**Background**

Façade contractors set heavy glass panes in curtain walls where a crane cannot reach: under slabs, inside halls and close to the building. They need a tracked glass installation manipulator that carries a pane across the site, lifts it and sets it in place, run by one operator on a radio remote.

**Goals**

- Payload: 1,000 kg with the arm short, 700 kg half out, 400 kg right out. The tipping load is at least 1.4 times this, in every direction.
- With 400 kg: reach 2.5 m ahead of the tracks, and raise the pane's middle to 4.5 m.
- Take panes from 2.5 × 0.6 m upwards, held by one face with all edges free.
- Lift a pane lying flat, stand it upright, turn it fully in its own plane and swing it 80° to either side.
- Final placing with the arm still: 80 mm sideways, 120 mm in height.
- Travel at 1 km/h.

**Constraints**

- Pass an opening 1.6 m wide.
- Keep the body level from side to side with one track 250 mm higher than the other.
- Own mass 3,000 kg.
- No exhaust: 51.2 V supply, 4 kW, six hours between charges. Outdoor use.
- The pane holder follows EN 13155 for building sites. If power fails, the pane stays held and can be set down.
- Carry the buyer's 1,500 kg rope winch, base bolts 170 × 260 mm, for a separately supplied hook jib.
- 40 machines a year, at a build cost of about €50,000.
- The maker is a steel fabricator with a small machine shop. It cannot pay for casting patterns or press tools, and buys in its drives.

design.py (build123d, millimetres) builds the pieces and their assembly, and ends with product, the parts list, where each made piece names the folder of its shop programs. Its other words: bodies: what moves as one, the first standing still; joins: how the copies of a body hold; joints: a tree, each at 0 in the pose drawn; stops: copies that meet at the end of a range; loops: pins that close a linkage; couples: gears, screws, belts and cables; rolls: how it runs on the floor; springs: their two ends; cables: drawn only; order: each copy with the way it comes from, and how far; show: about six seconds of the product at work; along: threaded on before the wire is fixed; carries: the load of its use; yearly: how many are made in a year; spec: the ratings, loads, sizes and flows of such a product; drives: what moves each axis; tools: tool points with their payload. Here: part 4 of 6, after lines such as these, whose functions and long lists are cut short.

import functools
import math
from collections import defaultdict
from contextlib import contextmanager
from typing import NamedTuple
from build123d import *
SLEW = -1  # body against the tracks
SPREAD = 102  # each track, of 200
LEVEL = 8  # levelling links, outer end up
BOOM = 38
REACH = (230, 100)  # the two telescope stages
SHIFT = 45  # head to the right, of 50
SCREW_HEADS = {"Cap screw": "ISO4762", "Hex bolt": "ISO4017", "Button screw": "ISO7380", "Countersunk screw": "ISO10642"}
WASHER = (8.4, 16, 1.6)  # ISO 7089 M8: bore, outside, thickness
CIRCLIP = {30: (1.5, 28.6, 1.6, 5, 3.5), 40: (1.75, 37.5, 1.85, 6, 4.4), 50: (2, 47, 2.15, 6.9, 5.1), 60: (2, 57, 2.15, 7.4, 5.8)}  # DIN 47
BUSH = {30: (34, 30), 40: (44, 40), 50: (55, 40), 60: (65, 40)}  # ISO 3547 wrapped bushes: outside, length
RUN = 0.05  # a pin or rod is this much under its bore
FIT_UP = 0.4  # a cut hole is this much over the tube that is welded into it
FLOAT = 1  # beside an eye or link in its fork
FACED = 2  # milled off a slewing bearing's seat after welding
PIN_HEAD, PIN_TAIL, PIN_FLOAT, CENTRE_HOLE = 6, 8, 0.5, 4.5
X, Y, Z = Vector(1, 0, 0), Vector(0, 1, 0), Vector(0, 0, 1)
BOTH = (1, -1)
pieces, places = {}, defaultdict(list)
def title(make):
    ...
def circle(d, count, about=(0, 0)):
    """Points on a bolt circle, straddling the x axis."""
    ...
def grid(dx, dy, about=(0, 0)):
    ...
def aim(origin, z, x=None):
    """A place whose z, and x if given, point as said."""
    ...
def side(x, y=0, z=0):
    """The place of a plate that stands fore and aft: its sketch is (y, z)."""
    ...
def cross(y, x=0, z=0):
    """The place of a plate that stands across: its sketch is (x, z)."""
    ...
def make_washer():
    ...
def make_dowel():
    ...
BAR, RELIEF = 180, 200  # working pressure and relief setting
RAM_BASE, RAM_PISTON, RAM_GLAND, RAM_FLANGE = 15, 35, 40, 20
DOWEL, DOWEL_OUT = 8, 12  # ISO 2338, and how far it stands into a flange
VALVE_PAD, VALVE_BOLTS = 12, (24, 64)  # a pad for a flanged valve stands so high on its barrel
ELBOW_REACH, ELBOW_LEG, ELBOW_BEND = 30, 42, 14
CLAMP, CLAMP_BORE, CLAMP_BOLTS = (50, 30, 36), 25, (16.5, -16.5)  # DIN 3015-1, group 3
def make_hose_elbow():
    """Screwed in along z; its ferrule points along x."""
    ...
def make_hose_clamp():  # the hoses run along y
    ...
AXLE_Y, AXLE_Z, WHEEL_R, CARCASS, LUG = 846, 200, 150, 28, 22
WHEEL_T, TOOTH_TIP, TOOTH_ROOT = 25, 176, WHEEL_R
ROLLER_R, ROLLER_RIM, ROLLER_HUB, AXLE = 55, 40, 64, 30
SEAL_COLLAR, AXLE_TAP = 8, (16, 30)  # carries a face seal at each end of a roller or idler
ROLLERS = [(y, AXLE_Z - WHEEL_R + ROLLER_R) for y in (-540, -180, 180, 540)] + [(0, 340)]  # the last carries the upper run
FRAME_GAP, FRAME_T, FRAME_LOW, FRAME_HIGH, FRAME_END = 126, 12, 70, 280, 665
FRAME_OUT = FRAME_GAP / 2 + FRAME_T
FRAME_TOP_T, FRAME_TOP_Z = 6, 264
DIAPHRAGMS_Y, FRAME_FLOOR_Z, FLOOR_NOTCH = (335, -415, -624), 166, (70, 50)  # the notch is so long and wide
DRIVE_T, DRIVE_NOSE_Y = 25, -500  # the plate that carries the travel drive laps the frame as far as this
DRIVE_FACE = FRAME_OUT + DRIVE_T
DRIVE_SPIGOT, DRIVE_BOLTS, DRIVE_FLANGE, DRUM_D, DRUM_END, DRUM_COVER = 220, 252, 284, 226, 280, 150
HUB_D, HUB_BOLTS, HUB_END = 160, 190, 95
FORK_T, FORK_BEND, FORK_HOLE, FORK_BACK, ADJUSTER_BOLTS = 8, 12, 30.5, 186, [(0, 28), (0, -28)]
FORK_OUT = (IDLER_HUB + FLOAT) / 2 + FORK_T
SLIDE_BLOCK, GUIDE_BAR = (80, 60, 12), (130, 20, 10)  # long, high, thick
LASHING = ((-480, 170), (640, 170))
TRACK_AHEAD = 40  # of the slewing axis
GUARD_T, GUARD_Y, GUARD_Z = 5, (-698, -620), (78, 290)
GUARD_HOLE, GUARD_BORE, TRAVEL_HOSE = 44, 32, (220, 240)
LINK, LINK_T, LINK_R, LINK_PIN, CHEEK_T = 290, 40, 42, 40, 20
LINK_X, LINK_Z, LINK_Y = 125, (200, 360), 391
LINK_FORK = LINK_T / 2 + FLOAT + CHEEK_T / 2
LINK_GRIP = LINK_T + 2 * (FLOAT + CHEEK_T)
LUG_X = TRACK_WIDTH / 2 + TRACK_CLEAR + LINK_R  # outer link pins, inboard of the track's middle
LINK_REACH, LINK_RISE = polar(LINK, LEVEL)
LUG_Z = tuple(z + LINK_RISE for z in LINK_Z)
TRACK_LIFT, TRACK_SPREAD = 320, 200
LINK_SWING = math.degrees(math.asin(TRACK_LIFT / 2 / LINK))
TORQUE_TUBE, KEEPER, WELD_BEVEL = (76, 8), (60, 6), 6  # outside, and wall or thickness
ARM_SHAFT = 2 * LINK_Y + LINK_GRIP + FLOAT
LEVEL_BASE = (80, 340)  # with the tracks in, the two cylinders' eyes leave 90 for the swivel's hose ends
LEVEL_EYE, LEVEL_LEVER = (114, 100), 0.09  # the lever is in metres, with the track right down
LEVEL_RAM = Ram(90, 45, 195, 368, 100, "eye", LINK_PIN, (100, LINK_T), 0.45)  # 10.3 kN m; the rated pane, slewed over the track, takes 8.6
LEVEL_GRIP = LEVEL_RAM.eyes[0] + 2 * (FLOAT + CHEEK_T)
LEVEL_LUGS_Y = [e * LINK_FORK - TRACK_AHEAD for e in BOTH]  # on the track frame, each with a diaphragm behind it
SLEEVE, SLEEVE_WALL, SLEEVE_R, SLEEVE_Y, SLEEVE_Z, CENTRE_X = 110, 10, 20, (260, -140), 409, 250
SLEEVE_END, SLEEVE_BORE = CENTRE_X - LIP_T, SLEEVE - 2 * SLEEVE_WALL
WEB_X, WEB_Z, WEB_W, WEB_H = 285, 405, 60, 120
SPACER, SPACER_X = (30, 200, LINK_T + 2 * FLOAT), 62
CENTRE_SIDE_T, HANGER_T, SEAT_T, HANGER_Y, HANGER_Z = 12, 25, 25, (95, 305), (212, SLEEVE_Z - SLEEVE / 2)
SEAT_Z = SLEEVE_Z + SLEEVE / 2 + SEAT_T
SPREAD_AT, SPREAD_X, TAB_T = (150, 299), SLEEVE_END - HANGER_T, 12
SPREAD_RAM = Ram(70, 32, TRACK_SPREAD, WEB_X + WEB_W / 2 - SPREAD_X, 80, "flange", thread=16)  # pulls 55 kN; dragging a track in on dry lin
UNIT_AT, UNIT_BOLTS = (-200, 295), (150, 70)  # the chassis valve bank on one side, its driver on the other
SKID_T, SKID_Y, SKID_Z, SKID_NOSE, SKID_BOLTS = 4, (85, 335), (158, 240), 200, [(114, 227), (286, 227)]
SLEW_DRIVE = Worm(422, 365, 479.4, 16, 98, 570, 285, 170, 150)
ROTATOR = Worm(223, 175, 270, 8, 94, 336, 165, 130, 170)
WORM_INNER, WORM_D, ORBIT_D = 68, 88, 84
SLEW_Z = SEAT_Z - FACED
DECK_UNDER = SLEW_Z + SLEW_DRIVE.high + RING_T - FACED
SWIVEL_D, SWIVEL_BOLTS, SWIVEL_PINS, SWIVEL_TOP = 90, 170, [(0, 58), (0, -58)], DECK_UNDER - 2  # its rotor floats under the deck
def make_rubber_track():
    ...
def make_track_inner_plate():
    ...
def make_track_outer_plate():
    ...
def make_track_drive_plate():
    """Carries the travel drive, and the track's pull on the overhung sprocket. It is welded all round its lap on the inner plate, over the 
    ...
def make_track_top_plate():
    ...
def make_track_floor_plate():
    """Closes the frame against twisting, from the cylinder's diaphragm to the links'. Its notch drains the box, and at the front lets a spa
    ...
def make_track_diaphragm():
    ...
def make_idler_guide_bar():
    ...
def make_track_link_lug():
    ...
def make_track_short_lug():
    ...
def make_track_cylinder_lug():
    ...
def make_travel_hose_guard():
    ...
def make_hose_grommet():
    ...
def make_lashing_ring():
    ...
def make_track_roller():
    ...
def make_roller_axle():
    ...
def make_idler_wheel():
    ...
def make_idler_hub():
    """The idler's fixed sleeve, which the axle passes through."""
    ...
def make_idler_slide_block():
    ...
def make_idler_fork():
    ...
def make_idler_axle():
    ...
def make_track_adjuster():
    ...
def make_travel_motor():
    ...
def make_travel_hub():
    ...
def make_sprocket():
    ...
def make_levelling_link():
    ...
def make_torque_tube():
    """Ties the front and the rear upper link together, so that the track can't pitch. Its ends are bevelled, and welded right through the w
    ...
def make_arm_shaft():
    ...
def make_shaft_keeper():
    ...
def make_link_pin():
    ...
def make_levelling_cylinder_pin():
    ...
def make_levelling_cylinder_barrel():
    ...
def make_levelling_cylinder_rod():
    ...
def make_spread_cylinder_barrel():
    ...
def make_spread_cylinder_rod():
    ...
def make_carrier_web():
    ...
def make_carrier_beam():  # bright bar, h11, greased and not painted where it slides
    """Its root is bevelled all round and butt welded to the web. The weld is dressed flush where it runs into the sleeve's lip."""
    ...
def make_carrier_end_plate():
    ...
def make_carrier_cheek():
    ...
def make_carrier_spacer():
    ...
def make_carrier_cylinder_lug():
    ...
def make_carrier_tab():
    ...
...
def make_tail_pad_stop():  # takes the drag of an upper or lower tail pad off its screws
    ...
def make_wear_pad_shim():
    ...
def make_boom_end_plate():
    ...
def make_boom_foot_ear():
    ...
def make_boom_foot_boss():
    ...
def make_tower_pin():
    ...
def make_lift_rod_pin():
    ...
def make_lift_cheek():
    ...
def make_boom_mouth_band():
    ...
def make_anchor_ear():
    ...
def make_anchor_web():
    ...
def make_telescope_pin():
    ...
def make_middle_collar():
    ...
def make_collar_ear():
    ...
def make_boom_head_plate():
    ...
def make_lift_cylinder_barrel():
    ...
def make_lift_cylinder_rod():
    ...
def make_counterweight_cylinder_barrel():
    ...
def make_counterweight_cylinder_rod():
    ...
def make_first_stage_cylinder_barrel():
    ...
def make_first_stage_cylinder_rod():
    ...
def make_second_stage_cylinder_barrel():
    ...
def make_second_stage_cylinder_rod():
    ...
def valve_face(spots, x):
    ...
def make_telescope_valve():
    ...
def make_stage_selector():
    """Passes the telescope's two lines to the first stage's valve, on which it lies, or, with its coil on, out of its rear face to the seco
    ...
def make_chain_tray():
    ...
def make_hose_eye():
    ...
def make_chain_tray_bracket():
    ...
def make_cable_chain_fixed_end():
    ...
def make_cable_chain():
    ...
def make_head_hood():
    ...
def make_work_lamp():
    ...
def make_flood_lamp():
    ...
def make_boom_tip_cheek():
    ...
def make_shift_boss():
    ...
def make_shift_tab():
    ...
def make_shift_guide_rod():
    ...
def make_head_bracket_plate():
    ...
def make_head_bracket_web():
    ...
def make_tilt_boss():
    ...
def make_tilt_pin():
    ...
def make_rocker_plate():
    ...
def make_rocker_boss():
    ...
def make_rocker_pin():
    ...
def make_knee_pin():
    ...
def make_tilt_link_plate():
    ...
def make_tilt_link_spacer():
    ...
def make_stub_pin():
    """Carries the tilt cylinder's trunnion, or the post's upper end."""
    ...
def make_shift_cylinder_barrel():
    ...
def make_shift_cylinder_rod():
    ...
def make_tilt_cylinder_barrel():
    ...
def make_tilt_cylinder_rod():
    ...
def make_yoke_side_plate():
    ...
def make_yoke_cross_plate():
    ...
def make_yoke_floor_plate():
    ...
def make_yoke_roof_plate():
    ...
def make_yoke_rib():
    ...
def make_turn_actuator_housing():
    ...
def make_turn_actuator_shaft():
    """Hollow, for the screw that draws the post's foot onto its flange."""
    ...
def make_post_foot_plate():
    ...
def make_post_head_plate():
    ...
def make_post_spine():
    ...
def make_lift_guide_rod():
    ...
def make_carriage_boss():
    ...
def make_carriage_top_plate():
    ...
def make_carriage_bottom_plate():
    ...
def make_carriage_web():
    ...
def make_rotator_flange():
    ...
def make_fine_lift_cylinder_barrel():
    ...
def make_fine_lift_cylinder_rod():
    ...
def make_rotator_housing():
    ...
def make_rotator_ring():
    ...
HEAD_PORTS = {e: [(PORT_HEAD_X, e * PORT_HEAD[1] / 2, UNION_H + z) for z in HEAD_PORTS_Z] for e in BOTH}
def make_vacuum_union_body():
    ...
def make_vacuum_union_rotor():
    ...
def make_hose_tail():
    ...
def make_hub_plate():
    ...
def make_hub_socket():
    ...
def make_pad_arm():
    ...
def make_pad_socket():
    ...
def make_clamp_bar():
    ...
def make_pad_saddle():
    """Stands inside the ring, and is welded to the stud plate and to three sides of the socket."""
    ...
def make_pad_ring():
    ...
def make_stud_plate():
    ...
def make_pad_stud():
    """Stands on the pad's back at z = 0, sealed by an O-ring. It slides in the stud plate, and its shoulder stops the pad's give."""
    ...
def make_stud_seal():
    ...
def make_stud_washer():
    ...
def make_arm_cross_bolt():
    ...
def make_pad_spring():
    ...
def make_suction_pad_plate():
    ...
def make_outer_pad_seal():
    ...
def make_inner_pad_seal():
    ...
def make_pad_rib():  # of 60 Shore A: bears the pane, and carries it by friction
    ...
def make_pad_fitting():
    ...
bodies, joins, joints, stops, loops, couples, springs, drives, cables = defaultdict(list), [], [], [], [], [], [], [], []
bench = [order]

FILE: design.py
class Site(NamedTuple):
    """A moving body and the frame in which its pieces are placed."""
    body: str
    frame: Location

    def at(self, *point):
        return [round(v, 3) for v in (self.frame * Pos(*point)).position]

    def way(self, direction):
        return [round(v, 6) for v in (self.frame * Pos(Vector(direction).normalized())).position - self.frame.position]

    def copy(self, piece, place, **joined):
        name = piece if isinstance(piece, str) else title(piece)
        places[name].append(self.frame * place)
        copy = f"{name}-{len(places[name])}"
        bodies[self.body].append(copy)
        for how, others in joined.items():
            joins.extend([copy, other, how] for other in ([others] if isinstance(others, str) else others))
        return copy

    def step(self, copies, way, travel=0):
        """The copies come in from that way, or along a list of moves given from their place outward."""
        path = isinstance(way, list) and [[round(v * move.length, 3) for v in self.way(move)] for move in way]
        bench[-1].append({"put": copies, **({"path": path} if path else {"from": self.way(way), "travel": travel})})

    def put(self, piece, place, way, travel=200, **joined):
        copy = self.copy(piece, place, **joined)
        self.step([copy], way, travel)
        return copy

    def screws(self, kind, d, length, way, *points, lock="thread lock", travel=0):
        """Screws whose heads bear at the points and look along way."""
        name = f"{kind} M{d}x{length}" + f", {lock}" * (d > 4)
        pieces[name] = {"bought": f"{SCREW_HEADS[kind]} M{d}x{length}"}
        copies = [self.copy(name, aim(p, way)) for p in points]
        self.step(copies, way, travel or length + 5)
        return copies

    def washered_bolts(self, length, way, *points):
        """M8 bolts, each on a washer."""
        pieces["Washer"] = {"bought": "ISO7089 M8"}
        self.step([self.copy(make_washer, aim(p, way)) for p in points], way, 10)
        self.screws("Hex bolt", 8, length, way, *(Vector(p) + way * WASHER[2] for p in points))

    def nuts(self, d, way, *points):
        pieces[f"Lock nut M{d}"] = {"bought": f"ISO10511 M{d}"}
        self.step([self.copy(f"Lock nut M{d}", aim(p, way)) for p in points], way, 2 * d)

    def bush(self, d, seat, mouth, way, length=0):
        """Presses a bush in, flush with the mouth, from the side that way points to."""
        outside, length = BUSH[d][0], length or BUSH[d][1]
        pieces[f"Wrapped bush {d}x{length}"] = {"bought": f"wrapped composite bush {d} x {outside} x {length}", "material": "mild steel strip with sintered bronze and PTFE lining",
                                       "finish": "bronze", "grams": round(math.pi / 4 * (outside**2 - d**2) * length * 0.0075)}
        return self.put(f"Wrapped bush {d}x{length}", aim(mouth, -way), way, length + 5, press=seat)

    def pin(self, piece, d, grip, middle, way):
        """Slides a headed pin in from the side that way points to, and springs its circlip on."""
        thick, groove, slot, *_ = CIRCLIP[d]
        pieces[f"Circlip {d}"] = {"bought": f"shaft circlip DIN 471 {d} x {thick}, groove {groove} x {slot}", "material": "spring steel", "finish": "blackened spring steel", "grams": round(d * d / 270), "flexible": True}
        pin = self.put(piece, aim(Vector(middle) + way * (grip / 2), -way), way, grip + 15)
        self.put(f"Circlip {d}", aim(Vector(middle) - way * (grip / 2 + PIN_FLOAT + 0.05), -way), -way, 11)
        return pin

    @contextmanager
    def group(self, name, way, travel=0):
        """What is built on a bench of its own, and then brought in as one."""
        bench.append([])
        yield
        steps = bench.pop()
        bench[-1].append({"group": name, "steps": steps})
        self.step(["@" + name], way, travel)

    def joint(self, name, kind, moves, point, axis, limits=None, **more):
        joints.append({"name": name, "type": kind, "on": self.body, "moves": moves.body, "at": self.at(point), "axis": self.way(axis), **more})
        if limits:
            joints[-1]["range"] = [round(v, 2) for v in limits]

    def close(self, other, point, axis):
        loops.append({"between": [self.body, other.body], "at": self.at(point), "axis": self.way(axis)})

    def on(self, body, place=Pos()):
        return Site(body, self.frame * place)


def drive(joint, by, rated, speed, over=RELIEF / BAR):
    """Every axis is hydraulic, rated at the working pressure. The relief valve caps its peak; a worm drive's own valves cap it at its rating."""
    # The travel drives and the winch have brakes; the other axes are held by a load-holding valve or a self-locking worm
    drives.append({"joint": joint, "by": by, "rated": round(rated), "peak": round(rated * over), "speed": speed, "brake": True})


def pinned_ram(name, ram, barrel, rod, site, driven, base, eye, axis, way, travel):
    """A cylinder that swings on a pin at each end."""
    base, eye = Vector(base), Vector(eye)
    out = (eye - base).length - ram.closed
    case = site.on(f"{name} barrel", aim(base, eye - base, axis))
    piston = case.on(f"{name} rod", Pos(0, 0, out))
    copies = [case.copy(barrel, Pos()), piston.copy(rod, Pos())]
    site.step(copies, way, travel)
    site.joint(f"{name} swing", "hinge", case, base, axis)
    case.joint(f"{name} stroke", "slide", piston, (0, 0, ram.span[1]), Z, (-out, ram.stroke - out))
    piston.close(driven, (0, 0, ram.closed), X)
    return copies, case


def flanged_ram(name, ram, barrel, rod, site, driven, place, out, wall, way, travel):
    """A cylinder whose front flange is bolted to a wall of that thickness, and whose rod works a slide."""
    case = site.on(site.body, place)
    copies = [case.copy(barrel, Pos()), case.on(driven.body).copy(rod, Pos(0, 0, out))]
    site.step(copies, way, travel)
    kind, face, out = ("Cap screw", -RAM_FLANGE, -Z) if ram.through else ("Hex bolt", wall, Z)
    case.screws(kind, 10, 5 * ((wall + RAM_FLANGE - 1) // 5), out, *((*p, face) for p in ram.bolts))
    return copies, case


def valve_bank(wall, thick, way):
    wall.put(make_valve_bank, Pos(), way)
    wall.screws("Hex bolt", 6, 5 * ((thick + 14) // 5), -Z, *((*p, -thick) for p in grid(*UNIT_BOLTS)))


def driver_box(name, wall, thick, way):
    """A valve driver board in its sealed box, screwed to a wall from behind."""
    with wall.group(f"{name} driver box", way, 200):
        wall.put(make_driver_box, Pos(), Z)
        wall.put(make_valve_driver_board, Pos(0, 0, BOARD_Z), Z)
        wall.screws("Cap screw", 3, 8, Z, *((*p, BOARD_Z + BOARD[2]) for p in grid(*BOARD_BOLTS)))
        wall.put(make_driver_box_lid, Pos(0, 0, BOX[2]), Z)
        wall.screws("Cap screw", 4, 12, Z, *((*p, BOX[2] + LID_T) for p in grid(*LID_BOLTS)))
    wall.screws("Hex bolt", 6, 12 if thick < 6 else 16 if thick < 10 else 20, -Z, *((*p, -thick) for p in grid(*UNIT_BOLTS)))


def hose_clamp(wall):
    wall.put(make_hose_clamp, Pos(), Z, 50)
    wall.screws("Cap screw", 6, 45, Z, *((x, 0, CLAMP[2]) for x in CLAMP_BOLTS), lock="nylon patch")


def elbows(site, points, way, leg):
    """Screws elbows in at the points, and gives the ends of their ferrules."""
    site.step([site.copy(make_hose_elbow, aim(p, way, leg)) for p in points], way, 15)
    return [Vector(p) + way * ELBOW_REACH + leg * ELBOW_LEG for p in points]


def inclinometer(wall):
    wall.put(make_inclinometer, Pos(), Z)
    wall.screws("Cap screw", 6, 12, Z, *((*p, 4) for p in SENSOR_BOLTS))


# ---------------------------------------------------------------- Undercarriage
chassis = Site("centre frame", Rot(0, 0, -SLEW))
seat = chassis.put(make_slew_seat, Pos(0, 0, SEAT_Z - SEAT_T / 2), Z)
sleeves = [chassis.put(make_centre_sleeve, side(0, s * y, SLEEVE_Z), -Z, weld=seat) for y in SLEEVE_Y for s in BOTH]
for turn, front, rear in ((0, sleeves[::3], sleeves[1:3]), (180, sleeves[1:3], sleeves[::3])):
    chassis.put(make_spread_cylinder_hanger, Rot(0, 0, turn) * side(SLEEVE_END - HANGER_T / 2), -Z, weld=front)
    chassis.put(make_chassis_unit_hanger, Rot(0, 0, turn) * side(SLEEVE_END - CENTRE_SIDE_T / 2), -Z, weld=rear)
for sleeve, y in zip(sleeves, (s * y for y in SLEEVE_Y for s in BOTH)):
    for s in BOTH:
        chassis.put(make_sleeve_lip, aim((s * SLEEVE_END, y, SLEEVE_Z), X * s), X * s, 20, weld=sleeve)
    guides = (Y, -Y) * (abs(y) == abs(SLEEVE_Y[1]))  # one beam of a carrier is guided fore and aft; the other floats, so that the welded pair can't bind
    for inward in (Z, *guides, -Z):
        chassis.put(make_sleeve_liner, aim(Vector(0, y, SLEEVE_Z) - inward * (SLEEVE_BORE / 2), inward), [inward * (SLEEVE_BORE / 2), X * (2 * CENTRE_X + 20)])
ports, wheels = {}, []


def track_unit(hand, s, track):
    """One track with its frame, wheels and drive; s is the sign of its outboard side."""
    inner = track.put(make_track_inner_plate, side(-s * (FRAME_OUT - FRAME_T / 2)), Z)
    top = track.put(make_track_top_plate, Pos(0, 0, FRAME_TOP_Z + FRAME_TOP_T / 2), X * s, weld=inner)
    webs = [track.put(make_track_diaphragm, cross(y, 0, AXLE_Z), X * s, weld=[inner, top]) for y in (*LEVEL_LUGS_Y, *DIAPHRAGMS_Y)]
    webs += [track.put(make_track_floor_plate, aim((0, (LEVEL_LUGS_Y[k] + DIAPHRAGMS_Y[k]) / 2, FRAME_FLOOR_Z), Z, X * e), X * s, weld=[inner, webs[k], webs[k + 2]]) for k, e in enumerate(BOTH)]
    outer = track.put(make_track_outer_plate, side(s * (FRAME_OUT - FRAME_T / 2)), X * s, weld=[top, *webs])
    for plate, f in ((inner, -s), (outer, s)):
        for e in BOTH:
            z = AXLE_Z + e * (SLIDE_BLOCK[1] + FLOAT + GUIDE_BAR[1]) / 2
            track.put(make_idler_guide_bar, aim((f * FRAME_GAP / 2, AXLE_Y - 10, z), X * -f), Y, 150, weld=plate)
    for lug, y in ((make_track_link_lug, LINK_Y + LINK_FORK), (make_track_short_lug, LINK_Y - LINK_FORK)):
        for e in BOTH:
            track.put(lug, aim((0, e * y - TRACK_AHEAD, 0), Y * s, X * -s), X * -s, weld=inner)
    for y in LEVEL_LUGS_Y:
        track.put(make_track_cylinder_lug, aim((0, y, 0), Y * s, X * -s), X * -s, weld=inner)
    mount = track.put(make_track_drive_plate, side(-s * (DRIVE_FACE - DRIVE_T / 2)), X * -s, weld=inner)
    track.put(make_travel_hose_guard, Pos(-s * (DRUM_END + DRIVE_FACE) / 2, 0, 0), X * -s, weld=mount)
    for y, z in LASHING:
        track.put(make_lashing_ring, aim((s * FRAME_OUT, y, z), X * s, Y * s), X * s, weld=outer)
    track.put(make_hose_grommet, cross(GUARD_Y[1] + GUARD_T / 2, -s * TRAVEL_HOSE[0], TRAVEL_HOSE[1]), Y, 20)
    with track.group(f"{hand} idler fork", Y, 700):
        fork = track.put(make_idler_fork, Pos(0, AXLE_Y, AXLE_Z), Z)
        for f in BOTH:
            track.put(make_idler_slide_block, aim((f * FORK_OUT, AXLE_Y, AXLE_Z), X * f), X * f, weld=fork)
        track.put(make_track_adjuster, aim((0, AXLE_Y - FORK_BACK, AXLE_Z), -Y, X * s), -Y)
        track.screws("Hex bolt", 12, 25, Y, *((x, AXLE_Y - FORK_BACK + FORK_T, AXLE_Z + z) for x, z in ADJUSTER_BOLTS))
    track.screws("Hex bolt", 12, 30, -Y, *((x, DIAPHRAGMS_Y[0] - FRAME_T / 2, AXLE_Z + z) for x, z in ADJUSTER_BOLTS))
    idler = track.on(f"{hand} idler", Pos(0, AXLE_Y, AXLE_Z))
    wheel = idler.copy(make_idler_wheel, side(0))
    track.step([track.copy(make_idler_hub, side(0, AXLE_Y, AXLE_Z)), wheel], Y, 400)
    track.pin(make_idler_axle, AXLE, 2 * FRAME_OUT, (0, AXLE_Y, AXLE_Z), X * s)
    track.joint(f"{hand} idler", "hinge", idler, (0, AXLE_Y, AXLE_Z), -X)
    for k, (y, z) in enumerate(ROLLERS, 1):
        roller = track.on(f"{hand} roller {k}", Pos(0, y, z))
        track.step([track.copy(make_roller_axle, side(0, y, z)), roller.copy(make_track_roller, side(0))], Z if z > AXLE_Z else -Z, 200)
        track.joint(roller.body, "hinge", roller, (0, y, z), -X)
    for f in BOTH:
        track.screws("Hex bolt", AXLE_TAP[0], 35, X * f, *((f * FRAME_OUT, y, z) for y, z in ROLLERS))
    case = track.on(track.body, aim((0, -AXLE_Y, AXLE_Z), X * s))
    hub = case.on(f"{hand} sprocket")
    unit = [case.copy(make_travel_motor, Pos()), hub.copy(make_travel_hub, Pos())]
    case.step(unit, -Z, 300)
    case.screws("Hex bolt", 12, 45, Z, *((*p, -FRAME_OUT) for p in circle(DRIVE_BOLTS, 8)))
    sprocket = hub.put(make_sprocket, Pos(), Z)
    hub.screws("Cap screw", 10, 45, Z, *((*p, WHEEL_T / 2) for p in circle(HUB_BOLTS, 8)))
    band = track.copy(make_rubber_track, side(0))
    bench[-1].append({"put": [band], "in_place": "wound"})  # the endless track is levered on with the idler drawn back, then tensioned with grease
    track.joint(f"{hand} travel", "hinge", hub, (0, -AXLE_Y, AXLE_Z), -X)
    couples.append({"follows": f"{hand} idler", "drive": f"{hand} travel", "between": [wheel, sprocket], "belt": band})
    drive(f"{hand} travel", unit, 1400, 120)
    wheels.append([f"{hand} travel", sprocket])
    ports[f"{hand} travel"] = track


def link_bushes(site, bar, face, way):
    for x in (0, LINK):
        site.bush(LINK_PIN, bar, X * x + way * face, way)


for hand, s in (("right", 1), ("left", -1)):
    half = chassis.on(chassis.body, Rot(0, 0, 90 - 90 * s))
    carrier = half.on(f"{hand} carrier", Pos(SPREAD, 0, 0))
    track = chassis.on(f"{hand} track", Pos(s * (SPREAD + LINK_X + LINK_REACH + LUG_X), TRACK_AHEAD, 0))
    by, ports[f"{hand} spread"] = flanged_ram(f"{hand} spread", SPREAD_RAM, make_spread_cylinder_barrel, make_spread_cylinder_rod, half, carrier,
                                              aim((SPREAD_X, *SPREAD_AT), X, -Y), SPREAD, HANGER_T, -Z, 250)
    half.joint(f"{hand} spread", "slide", carrier, (CENTRE_X, sum(SLEEVE_Y) / 2, SLEEVE_Z), X, (-SPREAD, TRACK_SPREAD - SPREAD))
    drive(f"{hand} spread", by, SPREAD_RAM.newtons(True), 20)
    with carrier.group(f"{hand} carrier", X, 600):
        web = carrier.put(make_carrier_web, cross(0, WEB_X, WEB_Z), Z)
        for y in SLEEVE_Y:
            carrier.put(make_carrier_beam, aim((WEB_X - WEB_W / 2, y, SLEEVE_Z), -X), -X, weld=web)
        for e in BOTH:
            carrier.put(make_carrier_cylinder_lug, cross(e * (LEVEL_GRIP - CHEEK_T) / 2), -Z, weld=web)
            end = carrier.put(make_carrier_end_plate, cross(e * (LINK_Y - LINK_FORK)), Y * e, weld=web)
            spacer = carrier.put(make_carrier_spacer, cross(e * LINK_Y, SPACER_X, sum(LINK_Z) / 2), Y * e, weld=end)
            carrier.put(make_carrier_cheek, cross(e * (LINK_Y + LINK_FORK)), Y * e, weld=spacer)
        carrier.put(make_carrier_tab, side(WEB_X + WEB_W / 2 + HANGER_T / 2), X, weld=web)
        eye = (LINK_X + LINK_REACH + LUG_X - LEVEL_EYE[0], 0, LEVEL_EYE[1])
        by, ports[f"{hand} track lift"] = pinned_ram(f"{hand} levelling cylinder", LEVEL_RAM, make_levelling_cylinder_barrel, make_levelling_cylinder_rod, carrier, track,
                                                     (LEVEL_BASE[0], 0, LEVEL_BASE[1]), eye, -Y, -Z, 300)
        carrier.pin(make_levelling_cylinder_pin, LINK_PIN, LEVEL_GRIP, (LEVEL_BASE[0], 0, LEVEL_BASE[1]), -Y)
        arm = carrier.on(f"{hand} arm", cross(0, LINK_X, LINK_Z[1]) * Rot(0, 0, LEVEL))
        with arm.group(arm.body, X, 300):
            tube = arm.put(make_torque_tube, Pos(LINK, 0, 0), Z)
            bars = [arm.put(make_levelling_link, Pos(0, 0, e * LINK_Y), Z * e, weld=tube) for e in BOTH]
            for bar, e in zip(bars, BOTH):
                link_bushes(arm, bar, LINK_Y + LINK_T / 2, Z * e)
        carrier.joint(f"{hand} track lift", "hinge", arm, (LINK_X, 0, LINK_Z[1]), -Y, (-LINK_SWING - LEVEL, LINK_SWING - LEVEL))
        arm.joint(f"{hand} track pivot", "hinge", track, (LINK, 0, 0), Z)
        for end, e in (("front", 1), ("rear", -1)):
            link = carrier.on(f"{hand} {end} link", cross(e * LINK_Y, LINK_X, LINK_Z[0]) * Rot(0, 0, LEVEL))
            with link.group(link.body, X, 300):
                link_bushes(link, link.put(make_levelling_link, Pos(), Z), LINK_T / 2, Z)
            for z in LINK_Z:
                carrier.pin(make_link_pin, LINK_PIN, LINK_GRIP, (LINK_X, e * LINK_Y, z), Y * e)
            carrier.joint(link.body, "hinge", link, (LINK_X, e * LINK_Y, LINK_Z[0]), -Y)
            link.close(track, (LINK, 0, 0), Z)
    drive(f"{hand} track lift", by, LEVEL_RAM.newtons() * LEVEL_LEVER, 3)
    carrier.screws("Hex bolt", SPREAD_RAM.thread, 55, X, (WEB_X + WEB_W / 2 + HANGER_T, *SPREAD_AT))
    with track.group(f"{hand} track unit", X * s, 500):
        track_unit(hand, s, track)
    shaft = track.on(track.body, Pos(-s * LUG_X, -TRACK_AHEAD, LUG_Z[1]))
    shaft.put(make_arm_shaft, cross(0), Y, ARM_SHAFT + 15)
    for e in BOTH:
        shaft.put(make_shaft_keeper, aim(Y * (e * ARM_SHAFT / 2), Y * e), Y * e, 30)
        shaft.screws("Hex bolt", 12, 25, Y * e, Y * (e * (ARM_SHAFT / 2 + KEEPER[1])))
        track.pin(make_link_pin, LINK_PIN, LINK_GRIP, (-s * LUG_X, e * LINK_Y - TRACK_AHEAD, LUG_Z[0]), Y * e)
    track.pin(make_link_pin, LINK_PIN, LINK_GRIP, (-s * LEVEL_EYE[0], -TRACK_AHEAD, LEVEL_EYE[1]), -Y)

unit_place = aim((SLEEVE_END - CENTRE_SIDE_T, *UNIT_AT), -X, -Y)
driver_box("chassis", chassis.on(chassis.body, unit_place), CENTRE_SIDE_T, -Y)
valve_bank(chassis.on(chassis.body, Rot(0, 0, 180) * unit_place), CENTRE_SIDE_T, -Y)
for turn in (0, 180):
    half = chassis.on(chassis.body, Rot(0, 0, turn))
    half.put(make_skid_pan, Pos(), -Z, 100)
    for s in BOTH:
        half.screws("Hex bolt", 8, 16, X * s, *((s * (SLEEVE_END + SKID_T), *p) for p in SKID_BOLTS))

deck = Site("deck", Pos())
chassis.step([chassis.copy(make_swivel_body, Pos(0, 0, SEAT_Z)), deck.copy(make_swivel_rotor_with_slip_ring, Pos(0, 0, SEAT_Z))], Z, 200)
chassis.screws("Hex bolt", 10, 35, Z, *((*p, SEAT_Z + 14) for p in circle(SWIVEL_BOLTS, 4)))
deck.screws("Cap screw", 8, 12, Z, *((*p, SWIVEL_TOP) for p in SWIVEL_PINS))
by = [chassis.copy(make_slew_drive_housing, Pos(0, 0, SLEW_Z)), deck.copy(make_slew_drive_ring, Pos(0, 0, SLEW_Z))]
chassis.step(by, Z, 300)
chassis.screws("Cap screw", 16, 90, Z, *((*p, SLEW_Z + WORM_INNER) for p in circle(SLEW_DRIVE.inner_bolts, SLEW_DRIVE.count)))
chassis.joint("slew", "hinge", deck, (0, 0, SEAT_Z + 50), Z)
drive("slew", by, 9350, 6, over=1)

# ---------------------------------------------------------------- Deck and what stands on it
tray = deck.on("counterweight")
with deck.group("deck", Z, 400):
    plate = deck.put(make_deck_plate, Pos(0, 0, DECK_UNDER), Z)
    deck.put(make_slew_ring_pad, aim((0, 0, DECK_UNDER), -Z), -Z, weld=plate)
    bulkhead = deck.put(make_bulkhead, cross(STEP_Y - WALL_T / 2), Z, weld=plate)
    towers = [deck.put(make_tower_plate, side(s * (TOWER_X + TOWER_T / 2)), Z, 800, weld=[plate, bulkhead]) for s in BOTH]
    for tower, s in zip(towers, BOTH):
        for at in (PIVOT, LIFT_BASE):
            deck.put(make_tower_doubler, side(s * (TOWER_GRIP + DOUBLER[1]) / 2, *at), X * s, 30, weld=tower)
    for y in CROSS_WEBS_Y:
        deck.put(make_cross_web, cross(y, 0, DECK_Z + CROSS_WEB_H / 2), Z, 300, weld=[plate, *towers])
    bumper = deck.put(make_bumper, cross(TAIL_Y + BUMPER_T / 2), -Y, weld=plate)
    shelf = deck.put(make_winch_shelf, Pos(0, 0, SHELF_Z), -Y, weld=bulkhead)
    deck.put(make_radar_visor, Pos(0, VISOR_Y, SHELF_Z), -Z, weld=shelf)
    webs = []
    for s in BOTH:
        deck.put(make_shelf_gusset, side(s * (TOWER_X + TOWER_T / 2)), -Z, weld=[shelf, bulkhead])
        webs.append(web := deck.put(make_tail_web, side(s * (TAIL_X + WALL_T / 2)), Z, 500, weld=[plate, bulkhead]))
        for y in ROOF_CLEATS_Y:
            deck.put(make_cover_cleat, Pos(s * (TAIL_X + WALL_T + CLEAT[0] / 2), y, ROOF_Z - SKIN - CLEAT[2]), X * s, weld=web)
        for x, y in [(REAR_X, y) for y in REAR_CLEATS_Y] + [(FRONT_X, y) for y in FRONT_CLEATS_Y]:
            deck.put(make_cover_cleat, aim((s * (x - SKIN), y, DECK_Z + CLEAT[0] / 2), X * -s, Z), Z, weld=plate)
    deck.put(make_cable_duct, Pos(), -Y, weld=[bulkhead, *webs])
    for lining, at in [(make_side_way_grommet, at) for at in SIDE_WAYS_AT] + [(make_boom_way_grommet, BOOM_WAY_AT)]:
        deck.put(lining, cross(STEP_Y - WALL_T / 2, *at), Y, 20)
    deck.put(make_lead_grommet, Pos(0, BULK_Y - DUCT / 2, ROOF_Z - DUCT_T), Z, 20)
    valve_bank(deck.on(deck.body, aim((*DECK_BANK_AT, DECK_Z), Z, Y)), DECK_T, Z)
deck.screws("Cap screw", 16, 60, Z, *((*p, DECK_Z) for p in circle(SLEW_DRIVE.outer_bolts, SLEW_DRIVE.count)))
inclinometer(deck.on(deck.body, Pos(*DECK_SENSOR_AT, DECK_Z)))
driver_box("deck", deck.on(deck.body, aim((-TAIL_X - WALL_T, *BODY_DRIVER_AT), -X, Y)), WALL_T, Z)
breaker = deck.on(deck.body, aim((-TAIL_X - WALL_T, *BREAKER_AT), -X, Y))
breaker.put(make_mains_breaker, Pos(), Z)
breaker.screws("Hex bolt", 6, 16, -Z, *((*p, -WALL_T) for p in BREAKER_BOLTS), lock="nylon patch")  # a liquid lock would crack the polycarbonate
deck.put(make_earth_stud, Pos(*EARTH_AT, DECK_Z), Z, 20)

by, ports["counterweight"] = flanged_ram("counterweight", WEIGHT_RAM, make_counterweight_cylinder_barrel, make_counterweight_cylinder_rod, deck, tray,
                                         aim((0, STEP_Y, WEIGHT_RAM_Z), -Y), 0, WALL_T, Y, 230)
for s in BOTH:
    deck.put(make_tray_slide_strip, Pos(s * STRIP_X, STRIP_Y, DECK_Z), Z)
    deck.screws("Countersunk screw", 6, 16, Z, *((s * STRIP_X, STRIP_Y + y, TRAY_Z - 1) for _, y in STRIP_BOLTS))
with tray.group("counterweight tray", -Y, 700):
    floor = tray.put(make_counterweight_tray, cross(TRAY_FRONT), Z)
    tray.put(make_tray_wall, cross(TRAY_WALL_Y - TRAY_WALL_T / 2), Z, weld=floor)
    for s in BOTH:
        tray.put(make_tray_lip, cross(TAIL_Y + WALL_T / 2, s * (TRAY_X - 45), (TRAY_Z + TRAY_LIP) / 2), -Y, weld=floor)
for s in BOTH:
    deck.put(make_hold_down_bar, cross(STRIP_Y, s * (TAIL_X - HOLD_DOWN[0] / 2), HOLD_DOWN_Z), -Y, 650)
    deck.washered_bolts(25, X * s, *((s * (TAIL_X + WALL_T), STRIP_Y + y, HOLD_DOWN_Z) for _, y in STRIP_BOLTS))
tray.screws("Countersunk screw", 12, 40, -Y, (0, TRAY_WALL_Y - TRAY_WALL_T + 0.5, WEIGHT_RAM_Z))
for k in range(WEIGHTS):
    tray.put(make_counterweight_plate, cross(TRAY_WALL_Y - TRAY_WALL_T - k * WEIGHT_T), [Z * 50, Y * -700])
pieces["Tie rod"] = {"bought": f"ROD M{TIE_D}x{TIE_LENGTH}"}
tray.put(make_tie_rod, cross(TRAY_WALL_Y - 2 - TIE_LENGTH, 0, TIE_Z), -Y, TIE_LENGTH + 20)
tray.put(make_counterweight_washer, cross(WEIGHT_REAR, 0, TIE_Z), -Y)
tray.nuts(TIE_D, -Y, (0, WEIGHT_REAR - TRAY_T, TIE_Z))
deck.joint("counterweight", "slide", tray, (0, STRIP_Y, TRAY_Z), -Y, (0, WEIGHT_TRAVEL))
drive("counterweight", by, WEIGHT_RAM.newtons(True), 30)

units = make_battery, make_charger, make_standby_supply, None, make_power_unit, make_inverter, make_converter, make_main_contactor, make_radio_receiver, make_fuse_box, make_load_limiter, make_vacuum_set, make_vacuum_set
for unit, ((x, y), bolts) in zip(units, DECK_UNITS):
    if unit:
        deck.put(unit, Pos(x, y, DECK_Z), Z, 500)
    else:
        tank = deck.on(deck.body, Pos(x, y, DECK_Z + FOOT_T))
        with tank.group("oil tank", Z, 500):
            trough = tank.put(make_oil_tank_trough, Pos(), Z)
            ends = [tank.put(end, cross(e * (TANK_SIZE[1] - TANK_T) / 2, 0, TANK_SIZE[2] / 2), Y * e, weld=trough) for end, e in ((make_oil_tank_front_end, 1), (make_oil_tank_rear_end, -1))]
            suction = tank.on(deck.body, aim((TANK_OUTLET[0], TANK_SIZE[1] / 2 - TANK_T, TANK_SIZE[2] / 2 + TANK_OUTLET[1]), Y))
            drain = tank.on(deck.body, aim((*TANK_DRAIN, TANK_T), -Z))
            for port, wall in ((suction, ends[0]), (drain, trough)):
                port.put(make_oil_tank_outlet, Pos(), Z, weld=wall)
            tank.put(make_oil_tank_lid, Pos(0, 0, TANK_SIZE[2]), Z, weld=[trough, *ends])
            for s in BOTH:
                tank.put(make_oil_tank_foot, Pos(s * bolts[0] / 2, 0, -FOOT_T), -Z, weld=trough)
            lid = TANK_SIZE[2] + TANK_LID_T
            tank.put(make_return_filter, Pos(*TANK_FILTER, lid), Z)
            tank.screws("Cap screw", 8, 16, Z, *((TANK_FILTER[0], TANK_FILTER[1] + s * 52, lid + 8) for s in BOTH))
            tank.put(make_hand_pump, Pos(*HAND_PUMP_AT, lid), Z, 250)
            tank.screws("Cap screw", 8, 16, Z, *((HAND_PUMP_AT[0], HAND_PUMP_AT[1] + y, lid + 8) for y in HAND_PUMP_BOLTS))
            tank.put(make_filler_breather, Pos(*TANK_FILLER, lid), Z)
            for port, fitting in ((suction, make_suction_hose_end), (drain, make_drain_plug)):
                port.put(fitting, Pos(0, 0, TANK_BOSS[1]), Z, 30)
    deck.screws("Cap screw", 8, 16, Z, *((*p, DECK_Z + FOOT_T) for p in grid(*bolts, (x, y))))

drum = deck.on("winch drum", side(WINCH_AT[0], WINCH_AT[1], SHELF_Z + SHELF_T + WINCH_AXIS))
by = [deck.copy(make_winch_frame, Pos(*WINCH_AT, SHELF_Z + SHELF_T)), drum.copy(make_winch_drum, Pos())]
deck.step(by, Z, 400)
deck.screws("Hex bolt", 12, 25, Z, *((*p, SHELF_Z + SHELF_T + 10) for p in grid(*WINCH_BOLTS, WINCH_AT)))
winch_ends = elbows(deck, [Vector(*WINCH_AT, SHELF_Z + SHELF_T) + p for p in WINCH_PORTS], -Y, Z)
deck.joint("winch", "hinge", drum, (*WINCH_AT, SHELF_Z + SHELF_T + WINCH_AXIS), X)
drive("winch", by, 1300, 60)  # serves a hook jib, an attachment with its own sheaves that takes the wrist's place on the tilt pin; with the pads on, the rope stays on the drum
deck.put(make_reversing_radar, Pos(0, VISOR_Y, SHELF_Z - 3), -Y)
deck.screws("Hex bolt", 6, 12, Z, *((x, VISOR_Y + y, SHELF_Z) for x, y in RADAR_BOLTS))
for s in BOTH:
    lamp = deck.on(deck.body, cross(TAIL_Y, s * TAIL_LAMP_AT[0], TAIL_LAMP_AT[1]))
    guard = lamp.copy(make_tail_lamp_guard, Pos())
    lamp.step([guard, lamp.copy(make_tail_lamp, Pos(), glue=guard)], Z, 100)  # the lens comes bonded to its base
    lamp.screws("Cap screw", 5, 10, Z, *((*p, 4) for p in TAIL_LAMP_BOLTS))

# ---------------------------------------------------------------- Boom
boom = deck.on("base boom", Pos(0, *PIVOT) * Rot(BOOM, 0, 0))
middle = boom.on("middle boom", Pos(0, REACH[0], 0))
tip = middle.on("tip boom", Pos(0, REACH[1], 0))
tip_head = tip.on(tip.body, Pos(0, *TILT_AT))

def tail_pads(site, k, tube):
    for seat in tail_seats(k)[:2]:
        for e in BOTH:
            site.on(site.body, seat).put(make_tail_pad_stop, Pos(0, e * (WEAR_PAD[1] + FIT_UP + PAD_STOP[1]) / 2), Z, weld=tube)
    for seat in tail_seats(k):
        pad = site.on(site.body, seat)
        pad.put(make_wear_pad_shim, Pos(), Z)
        pad.put(make_tail_wear_pad, Pos(0, 0, SHIM), Z)
        pad.screws("Countersunk screw", 8, 16, Z, *((*p, SHIM + WEAR_PAD[2] - WEAR_RECESS) for p in WEAR_BOLTS))


def tower_pin(at):
    deck.pin(make_tower_pin, MAIN_PIN, TOWER_PIN_GRIP, (0, *at), X)
    deck.screws("Hex bolt", 8, 16, X, (TOWER_PIN_GRIP / 2 + PIN_HEAD, at[0], at[1] + PIN_LOCK))


def mouth_pads(site, k):
    for face, seat in zip(("upper", "lower", "right", "left"), mouth_seats(k)):
        pad = site.on(site.body, seat)
        with pad.group(f"{site.body}'s {face} mouth pad", Y, WEAR_PAD[1] + sum(KEEPER_BARS) + 3):
            pad.put(make_mouth_pad_keeper, Pos(), Z)
            pad.put(make_wear_pad_shim, Pos(), Z)
            pad.put(make_mouth_wear_pad, Pos(0, 0, SHIM), Z)
        pad.screws("Hex bolt", 8, 16, -Z, *((x, KEEPER_BOLT_Y, -TUBE_WALLS[k]) for x in KEEPER_BOLTS), travel=18)


with boom.group("boom", Y, 400):
    tube = boom.put(make_base_boom_tube, Pos(), Z)
    end = boom.put(make_boom_end_plate, cross(SECTIONS[0][2]), -Y, weld=tube)
    ears = [boom.put(make_boom_foot_ear, side(s * (BOOM_X - 6 - HEAVY_T / 2)), -Y, weld=end) for s in BOTH]
    boss = boom.put(make_boom_foot_boss, side(0), X, weld=ears)
    boom.put(make_boom_mouth_band, cross(MOUTH_BAND_Y), Y, weld=tube)
    for s in BOTH:
        boom.put(make_lift_cheek, side(s * (BOOM_X + PLATE_T / 2)), X * s, weld=tube)
    ears = [boom.put(make_anchor_ear, side(x), Z, weld=tube) for x in (-TELE_X - TELE_FORK, TELE_X - TELE_FORK, TELE_X + TELE_FORK)]
    boom.put(make_anchor_web, cross(TELE_ANCHOR - 55, -TELE_FORK, BOOM_Z + 45), Z, weld=[tube, *ears[:2]])
    for y in CHAIN_BRACKETS:
        boom.put(make_chain_tray_bracket, cross(y), -X, weld=tube)
    for s in BOTH:
        boom.bush(MAIN_PIN, boss, (s * (TOWER_X - FLOAT), 0, 0), X * s)
    inclinometer(boom.on(boom.body, aim((-BOOM_X, *BOOM_SENSOR_AT), -X)))
    with middle.group("inner sections", Y, 1300):
        tube = middle.put(make_middle_boom_tube, Pos(), Z)
        collar = middle.put(make_middle_collar, cross(COLLAR_Y + HEAVY_T / 2), Y, weld=tube)
        for s in BOTH:
            middle.put(make_collar_ear, side(TELE_X + s * TELE_FORK), Z, weld=collar)
        tail_pads(middle, 1, tube)
        second, ports["second stage"] = flanged_ram("second stage", TELE_RAMS[1], make_second_stage_cylinder_barrel, make_second_stage_cylinder_rod, middle, tip,
                                                    aim((-TELE_X, COLLAR_Y, TELE_Z), Y, -X), REACH[1], HEAVY_T, -Y, 300)
        with tip.group("tip section", Y, 1650):
            tube = tip.put(make_tip_boom_tube, Pos(), Z)
            head = tip.put(make_boom_head_plate, cross(HEAD_PLATE_Y + HEAVY_T / 2), Y, weld=tube)
            cheeks = [tip_head.put(make_boom_tip_cheek, side(s * (SECTIONS[2][0] + CHEEK_T) / 2), X * s, weld=[tube, head]) for s in BOTH]
            tip_head.put(make_shift_tab, side(-SECTIONS[2][0] / 2, *SHIFT_AT), Y, weld=cheeks[1])
            bosses = [tip_head.put(make_shift_boss, side(0, *at), X, weld=cheeks) for at in SHIFT_RODS]
            for boss, at in zip(bosses, SHIFT_RODS):
                for s in BOTH:
                    tip_head.bush(SHIFT_ROD, boss, (s * SHIFT_BOSS[1] / 2, *at), X * s)
            tail_pads(tip, 2, tube)
        mouth_pads(middle, 1)
        tip.screws("Hex bolt", 12, 45, Y, (-TELE_X, HEAD_PLATE_Y + HEAVY_T, TELE_Z))
    mouth_pads(boom, 0)
    ports["first stage"] = case = middle.on(middle.body, aim((TELE_X, TELE_BASE, TELE_Z), -Y, X))
    first = [case.copy(make_first_stage_cylinder_barrel, Pos()), case.on(boom.body).copy(make_first_stage_cylinder_rod, Pos(0, 0, REACH[0]))]
    boom.step(first, Z, 200)
    boom.pin(make_telescope_pin, TELE_PIN, TELE_GRIP, (TELE_X, TELE_ANCHOR, TELE_Z), X)
    middle.pin(make_telescope_pin, TELE_PIN, TELE_GRIP, (TELE_X, TELE_BASE, TELE_Z), X)
tower_pin(PIVOT)
deck.joint("boom lift", "hinge", boom, (0, *PIVOT), X, [v - BOOM for v in BOOM_RANGE])
for hand, s in (("left", -1), ("right", 1)):
    by, ports[f"{hand} lift"] = pinned_ram(f"{hand} lift cylinder", LIFT_RAM, make_lift_cylinder_barrel, make_lift_cylinder_rod, deck, boom,
                                           (s * LIFT_X, *LIFT_BASE), boom.at(s * LIFT_X, *LIFT_EYE), X, Y, 300)
tower_pin(LIFT_BASE)
boom.pin(make_lift_rod_pin, MAIN_PIN, LIFT_GRIP, (0, *LIFT_EYE), X)
for case in (ports["left lift"], ports["right lift"]):
    case.step([case.copy(make_pressure_transducer, aim(port, Y, Z)) for port in LIFT_RAM.gauge_ports], Y, 20)
drive("boom lift", by, 2 * LIFT_RAM.newtons() * 0.42, 2)  # two cylinders under the level boom; their lever of 0.42 m falls to 0.24 m at the top, and the load's with it
boom.joint("first stage", "slide", middle, (0, SECTIONS[0][3] - 200, 0), Y, (-REACH[0], STAGE - REACH[0]))
middle.joint("second stage", "slide", tip, (0, SECTIONS[1][3] - 200, 0), Y, (-REACH[1], STAGE - REACH[1]))
drive("first stage", first, TELE_RAMS[0].newtons(True), 60)
drive("second stage", second, TELE_RAMS[1].newtons(True), 60)
valves = [ports[stage].on(middle.body, aim(ram.port, Y, X * s)) for stage, ram, s in zip(("first stage", "second stage"), TELE_RAMS, BOTH)]
for valve in valves:
    valve.put(make_telescope_valve, Pos(), Z, 60)
    valve.screws("Cap screw", 6, 50, Z, *((*p, TELE_VALVE[2]) for p in grid(*VALVE_BOLTS)))
selector = valves[0].on(middle.body, Pos(TELE_VALVE[0] / 2, 0, 0))
selector.put(make_stage_selector, Pos(), X, 60)
selector.screws("Cap screw", 6, 60, X, *valve_face(SELECTOR_BOLTS, SELECTOR_W))
feed_ends, jumper_ends = elbows(selector, valve_face(VALVE_PORTS, SELECTOR_W), X, -Y), elbows(valves[1], valve_face(VALVE_PORTS, TELE_VALVE[0] / 2), X, -Y)
hose_clamp(deck.on(deck.body, side(TOWER_GRIP / 2, *TOWER_CLAMP_AT)))
for at in BOOM_CLAMPS:
    hose_clamp(boom.on(boom.body, aim((BOOM_X, *at), X, Z)))

valve_bank(tip.on(tip.body, aim((HEAD_BANK_AT[0], HEAD_PLATE_Y, HEAD_BANK_AT[1]), -Y, Z)), HEAVY_T, Y)
boom.put(make_chain_tray, Pos(CHAIN_X, 0, 0), Z)
boom.screws("Button screw", 6, 12, Z, *((CHAIN_X + x, y, CHAIN_TRAY_T) for x in TRAY_SCREWS for y in CHAIN_BRACKETS))
chain = boom.on(tip.body, Pos(CHAIN_X, 0, 0))
boom.step([boom.copy(make_cable_chain_fixed_end, Pos(CHAIN_X, CHAIN_ENDS[0], CHAIN_TRAY_T)), chain.copy(make_cable_chain, Pos())], Z, 300)
boom.screws("Hex bolt", 6, 10, -Z, *((CHAIN_X + x, CHAIN_ENDS[0], 0) for x in CHAIN_BOLTS))
with tip.group("hood", Z, 300):
    tip.put(make_head_hood, Pos(), Z)
    driver_box("head", tip.on(tip.body, aim((*HEAD_DRIVER_AT, HOOD_Z), -Z, -X)), HOOD_T, Z)
    for at in LAMP_LEADS:
        tip.put(make_lead_grommet, Pos(*at, HOOD_Z), -Z, 20)
    for at in HOOD_LAMPS:
        tip.put(make_work_lamp, Pos(*at, HOOD_Z + HOOD_T), Z)
    tip.put(make_flood_lamp, Pos(*HOOD_CAMERA, HOOD_Z + HOOD_T), Z)
    feet = HOOD_LAMPS + [(x, HOOD_CAMERA[1]) for x, _ in CAMERA_LEGS]
    tip.washered_bolts(16, -Z, *((*p, HOOD_Z) for p in feet))
tip.screws("Button screw", 8, 16, Z, *((*p, HOOD_Z + HOOD_T) for p in HOOD_BOLTS))
tip.screws("Hex bolt", 6, 12, Z, *((CHAIN_X + x, CHAIN_ENDS[1], HOOD_Z + HOOD_T) for x in CHAIN_BOLTS))

# ---------------------------------------------------------------- Wrist
bracket = tip_head.on("head bracket", Pos(SHIFT, 0, 0))
yoke = bracket.on("yoke", Rot(-BOOM, 0, 0))
post = yoke.on("post", Pos(0, POST_Y, 0))
carriage = post.on("carriage", Pos(0, 0, HEAD_Z))
rotator = carriage.on(carriage.body, aim((0, ROTATOR_Y, 0), Y, -Z))
beam = carriage.on("pad beam", aim((0, ROTATOR_Y + ROTATOR.high, 0), Y, -X))

# The knee, where rocker, link and tilt cylinder meet
rocker_foot, yoke_pin = Vector(0, *ROCKER_AT), Vector(0, *YOKE_PIN_AT).rotate(Axis.X, -BOOM)
chord = yoke_pin - rocker_foot
knee = rocker_foot + (chord.normalized() * ROCKER).rotate(Axis.X, math.degrees(math.acos((ROCKER**2 + chord.length**2 - TILT_LINK**2) / (2 * ROCKER * chord.length))))
rocker = bracket.on("rocker", aim(rocker_foot, X, knee - rocker_foot))
tilt_link = bracket.on("tilt link", aim(yoke_pin, X, knee - yoke_pin))


def stub_pin(site, face, way):
    stub = site.on(site.body, aim(face, -way))
    stub.put(make_stub_pin, Pos(), -Z, STUB + 10)
    stub.screws("Cap screw", 8, 25, -Z, *((*p, -STUB_FLANGE[1]) for p in circle(STUB_BOLTS, 4)))


with bracket.group("head bracket", Y, 400):
    web = bracket.put(make_head_bracket_web, cross(-140, 0, 255), Z)
    plates = [bracket.put(make_head_bracket_plate, side(s * (BRACKET_X + CHEEK_T / 2)), X * s, weld=web) for s in BOTH]
    boss = bracket.put(make_tilt_boss, side(0), X, 320, weld=plates)
    for s in BOTH:
        bracket.bush(MAIN_PIN, boss, (s * (YOKE_X - FLOAT), 0, 0), X * s)
for at in SHIFT_RODS:
    bracket.pin(make_shift_guide_rod, SHIFT_ROD, BRACKET_GRIP, (0, *at), X)
by, ports["side shift"] = flanged_ram("side shift", SHIFT_RAM, make_shift_cylinder_barrel, make_shift_cylinder_rod, bracket, tip,
                                      aim((-BRACKET_GRIP / 2, *SHIFT_AT), X, Y), SHIFT_TRAVEL / 2 - SHIFT, CHEEK_T, -X, 100)
tip_head.screws("Hex bolt", SHIFT_RAM.thread, 40, X, (TAB_T - SECTIONS[2][0] / 2, *SHIFT_AT))
tip_head.joint("side shift", "slide", bracket, (0, *SHIFT_AT), X, (-SHIFT_TRAVEL / 2 - SHIFT, SHIFT_TRAVEL / 2 - SHIFT))
drive("side shift", by, SHIFT_RAM.newtons(True), 10)
with rocker.group("rocker", X, 400):
    boss = rocker.put(make_rocker_boss, Pos(), Z)
    for s in BOTH:
        rocker.put(make_rocker_plate, Pos(0, 0, s * ROCKER_X), Z * s, weld=boss)
    for s in BOTH:
        rocker.bush(LINK_PIN, boss, (0, 0, s * (BRACKET_X - FLOAT)), Z * s)
bracket.pin(make_rocker_pin, LINK_PIN, BRACKET_GRIP, (0, *ROCKER_AT), X)
bracket.joint("rocker", "hinge", rocker, rocker_foot, X)

with yoke.group("wrist", Y, 500):
    floor = yoke.put(make_yoke_floor_plate, Pos(0, 0, YOKE_FLOOR - HEAVY_T), Z)
    rib = yoke.put(make_yoke_rib, side(0), Z, weld=floor)
    roof = yoke.put(make_yoke_roof_plate, Pos(0, 0, YOKE_ROOF), Z, weld=rib)
    back = yoke.put(make_yoke_cross_plate, cross(YOKE_BACK + TAB_T / 2, 0, YOKE_FLOOR - 4), -Y, weld=floor)
    plates = [yoke.put(make_yoke_side_plate, side(s * (YOKE_X + YOKE_T / 2)), X * s, weld=[floor, roof, back]) for s in BOTH]
    yoke.put(make_hose_eye, aim((-YOKE_GRIP / 2, *YOKE_EYE_AT), -Z, Y), -X, weld=plates[1])
    inclinometer(yoke.on(yoke.body, Pos(*YOKE_SENSOR_AT, YOKE_ROOF + HEAVY_T)))
    with post.group("post", Y, 400):
        back = post.put(make_post_spine, Pos(0, SPINE_Y, POST_LOW), Z)
        low = post.put(make_post_foot_plate, Pos(0, 0, POST_LOW - HEAVY_T), -Z, weld=back)
        high = post.put(make_post_head_plate, Pos(0, 0, POST_HIGH), Z, weld=back)
        post.bush(LINK_PIN, high, (0, 0, POST_HIGH + HEAVY_T), Z, CHEEK_T)
        with carriage.group("carriage", Y, 300):
            flange = carriage.put(make_rotator_flange, aim((0, NECK, 0), Y, -X), Y)
            webs = [carriage.put(make_carriage_web, side(s * (POST_X - 14), (NECK + 50) / 2), -Y, weld=flange) for s in BOTH]
            plates = [carriage.put(make_carriage_top_plate, Pos(0, 0, CARRIAGE_HALF), Z, weld=[flange, *webs]),
                      carriage.put(make_carriage_bottom_plate, Pos(0, 0, -CARRIAGE_HALF - PLATE_T), -Z, weld=[flange, *webs])]
            bosses = [carriage.put(make_carriage_boss, Pos(s * LIFT_ROD_X, 0, 0), Z, 270, weld=plates) for s in BOTH]
            for boss, s in zip(bosses, BOTH):
                for e in BOTH:
                    carriage.bush(LIFT_ROD, boss, (s * LIFT_ROD_X, 0, e * CARRIAGE_BOSS[1] / 2), Z * e)
            pieces["Dowel"] = {"bought": f"ISO2338 {DOWEL}x{PLATE_T + DOWEL_OUT}"}
            carriage.step([carriage.copy(make_dowel, Pos(x, LIFT_RAM_Y + y, CARRIAGE_HALF - DOWEL_OUT), press=plates[0]) for x, y in FINE_RAM.dowels], Z, 35)
            by, ports["fine lift"] = flanged_ram("fine lift", FINE_RAM, make_fine_lift_cylinder_barrel, make_fine_lift_cylinder_rod, carriage, post,
                                                 Pos(0, LIFT_RAM_Y, CARRIAGE_HALF), LIFT_TRAVEL / 2, PLATE_T, -Z, 350)
        for s in BOTH:
            post.put(make_lift_guide_rod, Pos(s * LIFT_ROD_X, 0, HEAD_Z), Z, 480)
            post.screws("Hex bolt", 10, 25, X * s, (s * (LIFT_ROD_X + (LIFT_ROD - RUN) / 2 + 25), 0, POST_HIGH + HEAVY_T / 2))
        post.screws("Countersunk screw", 12, 45, Z, (0, LIFT_RAM_Y, POST_HIGH + HEAVY_T - 0.5))
    post.joint("fine lift", "slide", carriage, (0, 0, HEAD_Z), Z, (-LIFT_TRAVEL / 2, LIFT_TRAVEL / 2))
    drive("fine lift", by, FINE_RAM.newtons(True), 10)
    ports["side turn"] = under = yoke.on(yoke.body, Pos(0, POST_Y, YOKE_FLOOR - HEAVY_T))
    by = [under.copy(make_turn_actuator_housing, Pos()), under.on(post.body).copy(make_turn_actuator_shaft, Pos())]
    under.step(by, -Z, 150)
    under.screws("Cap screw", 16, 45, -Z, *((*p, -20) for p in TURN_BOLTS))
    under.on(post.body).screws("Cap screw", 16, 50, -Z, (0, 0, 0), travel=TURN_LENGTH + 55)
    stub_pin(yoke, (0, POST_Y, YOKE_ROOF + HEAVY_T), Z)
    yoke.joint("side turn", "hinge", post, (0, POST_Y, HEAD_Z), Z, (-90, 90))
    drive("side turn", by, TURN_TORQUE, 4)
    by = [rotator.copy(make_rotator_housing, Pos()), rotator.on(beam.body).copy(make_rotator_ring, Pos())]
    rotator.step(by, Z, 150)
    rotator.screws("Cap screw", 16, 90, Z, *((*p, WORM_INNER) for p in circle(ROTATOR.inner_bolts, ROTATOR.count)))
    union = beam.on(beam.body, Pos(0, 0, FACED - ROTATOR.high))
    rotator.step([rotator.copy(make_vacuum_union_body, Pos(0, 0, FACED)), union.copy(make_vacuum_union_rotor, Pos())], Z, 180)
    rotator.screws("Cap screw", 6, 16, Z, *((*p, FACED + 8) for p in circle(UNION_BOLTS, 4)))
    rotator.joint("pane rotation", "hinge", beam, (0, 0, ROTATOR.high / 2), Z)
    drive("pane rotation", by, 2980, 9, over=1)
    with yoke.group("tilt link", -Y, 400):
        spacer = tilt_link.put(make_tilt_link_spacer, Pos(TILT_LINK / 2, 0, 0), Z)
        plates = [tilt_link.put(make_tilt_link_plate, Pos(0, 0, s * LINK_FORK), Z * s, weld=spacer) for s in BOTH]
        for plate, s in zip(plates, BOTH):
            for x in (0, TILT_LINK):
                tilt_link.bush(LINK_PIN, plate, (x, 0, s * LINK_GRIP / 2), Z * s, CHEEK_T)
    yoke.pin(make_link_pin, LINK_PIN, LINK_GRIP, (0, *YOKE_PIN_AT), X)
yoke.pin(make_tilt_pin, MAIN_PIN, YOKE_GRIP, (0, 0, 0), -X)
bracket.joint("tilt", "hinge", yoke, (0, 0, 0), X, [v + BOOM for v in TILT_RANGE])
by, ports["tilt"] = pinned_ram("tilt cylinder", TILT_RAM, make_tilt_cylinder_barrel, make_tilt_cylinder_rod, bracket, rocker, (0, *TRUNNION_AT), knee, -X,
                               [(Vector(0, *TRUNNION_AT) - knee).normalized() * 50, Vector(0, 250, 250)], 0)
drive("tilt", by, TILT_RAM.newtons(True) * TILT_LEVER, 3)
for s in BOTH:
    stub_pin(bracket, (s * BRACKET_GRIP / 2, *TRUNNION_AT), X * s)
rocker.pin(make_knee_pin, LINK_PIN, 2 * ROCKER_X + CHEEK_T, (ROCKER, 0, 0), Z)
yoke.joint("tilt link", "hinge", tilt_link, (0, *YOKE_PIN_AT), X)
tilt_link.close(rocker, (TILT_LINK, 0, 0), Z)


# ---------------------------------------------------------------- Pad beam
def fix_arm(site, socket_z, pins, clamp_y, way):
    """Cross bolts, whose nuts seat on their shoulders, keep an arm in its socket. Set bolts from that way take up its play."""
    z = (socket_z + ARM_Z) / 2
    site.step([site.copy(make_arm_cross_bolt, side(SOCKET / 2, y, z)) for y in pins], X, 100)
    site.nuts(10, -X, *((-SOCKET / 2, y, z) for y in pins))
    site.screws("Hex bolt", 12, 20, way, *(Vector(0, clamp_y + y, ARM_Z) + way * (ARM / 2 + 20) for y in SET_BOLTS))


pieces["Stud seal"] = {"bought": "ORING {}x{}".format(*O_RING)}
with beam.group("hub", Z, 200):
    hub = beam.put(make_hub_plate, aim((0, 0, HUB_T), -Z), Z)
    socket = beam.put(make_hub_socket, Pos(0, 0, HUB_SOCKET_Z), Z, weld=hub)
    for s in BOTH:
        beam.put(make_clamp_bar, Pos(0, s * HUB_CLAMP_Y, HUB_SOCKET_Z + SOCKET / 2), Z, weld=socket)
beam.screws("Cap screw", 16, 40, Z, *((*p, HUB_T) for p in circle(ROTATOR.outer_bolts, ROTATOR.count)))
beam.screws("Cap screw", 6, 25, Z, *((*p, HUB_T) for p in UNION_PINS))
pads = []
for turn, end in ((0, "upper"), (180, "lower")):
    arm = beam.on(beam.body, Rot(0, 0, turn))
    holder = arm.on(beam.body, Pos(0, PAD_Y, 0))
    pads.append(pad := holder.on(f"{end} pad"))
    arm.put(make_pad_arm, Pos(0, 0, ARM_Z), Y, 300)
    fix_arm(arm, HUB_SOCKET_Z, HUB_PINS, HUB_CLAMP_Y, Z)
    with holder.group(f"{end} pad on its holder", Y, 400):
        plate = holder.put(make_stud_plate, Pos(0, 0, STUD_PLATE_Z), Z)
        saddles = [holder.put(make_pad_saddle, cross(s * SADDLE_Y, 0, PAD_SOCKET_Z + SOCKET / 2), -Z, weld=plate) for s in BOTH]
        ring = holder.put(make_pad_ring, Pos(0, 0, PAD_SOCKET_Z + SOCKET / 2), -Z, weld=plate)
        socket = holder.put(make_pad_socket, aim((0, 0, PAD_SOCKET_Z), -Z), -Z, weld=[ring, *saddles])
        holder.put(make_clamp_bar, aim((0, 0, PAD_SOCKET_Z - SOCKET / 2), -Z), -Z, weld=socket)
        for p in grid(*STUDS):
            coil = holder.put(make_pad_spring, Pos(*p, STUD_PLATE_Z + STUD_PLATE[2]), Z)
            springs.append({"copy": coil, "from": [holder.body, holder.at(*p, STUD_PLATE_Z + STUD_PLATE[2])], "to": [pad.body, pad.at(*p, PAD_Z - STUD_BASE[1])]})
        with pad.group(pad.body, Z, 200):
            back = pad.put(make_suction_pad_plate, Pos(0, 0, PAD_Z), Z)
            pad.step([pad.copy(make_stud_seal, Pos(*p, PAD_Z - O_RING_SEAT / 2)) for p in grid(*STUDS)], -Z, 10)
            pad.step(studs := [pad.copy(make_pad_stud, aim((*p, PAD_Z), -Z)) for p in grid(*STUDS)], -Z, 30)
            pad.screws("Countersunk screw", STUD_TAP[0], 35, Z, *((*p, PAD_Z + PAD_T - 0.5) for p in grid(*STUDS)))
            pad.step([pad.copy(make_pad_fitting, aim((*p, PAD_Z), -Z)) for p in PAD_PORTS], -Z, 30)
            pad.step([pad.copy(make_pad_rib, Pos(0, s * y, PAD_Z + PAD_T), glue=back) for y in RIBS_Y for s in BOTH], Z, 30)
            for seal in (make_outer_pad_seal, make_inner_pad_seal):
                pad.put(seal, Pos(0, 0, PAD_FACE - SEAL_T), Z, glue=back)
        pad.step(washers := [pad.copy(make_stud_washer, aim((*p, STUD_PLATE_Z), -Z)) for p in grid(*STUDS)], -Z, 10)
        pad.screws("Hex bolt", STUD_TAP[0], 25, -Z, *((*p, STUD_PLATE_Z - STUD_WASHER[2]) for p in grid(*STUDS)))
    fix_arm(holder, PAD_SOCKET_Z, PAD_PINS, 0, -Z)
    holder.joint(f"{end} pad give", "slide", pad, (0, 0, STUD_PLATE_Z + STUD_PLATE[2] / 2), -Z, (0, PAD_GIVE))
    stops += [{"joint": f"{end} pad give", "at": at, "between": [copy, plate]} for at, copy in ((0, washers[0]), (PAD_GIVE, studs[0]))]
for e in BOTH:
    union.step([union.copy(make_hose_tail, aim(p, Y * e, Z)) for p in HEAD_PORTS[e]], Y * e, 15)

# ---------------------------------------------------------------- Housings
CONTROLS = {"key": make_key_switch, "meter": make_panel_meter, "lamps": make_lit_button, "buzzer": make_vacuum_buzzer, "switches": make_selector_switch,
            "stop": (make_emergency_stop_body, make_emergency_stop_head), "gauges": (make_vacuum_gauge, make_vacuum_gauge_dial)}
pieces["Clinch nut"] = {"bought": "CLINCH M6"}
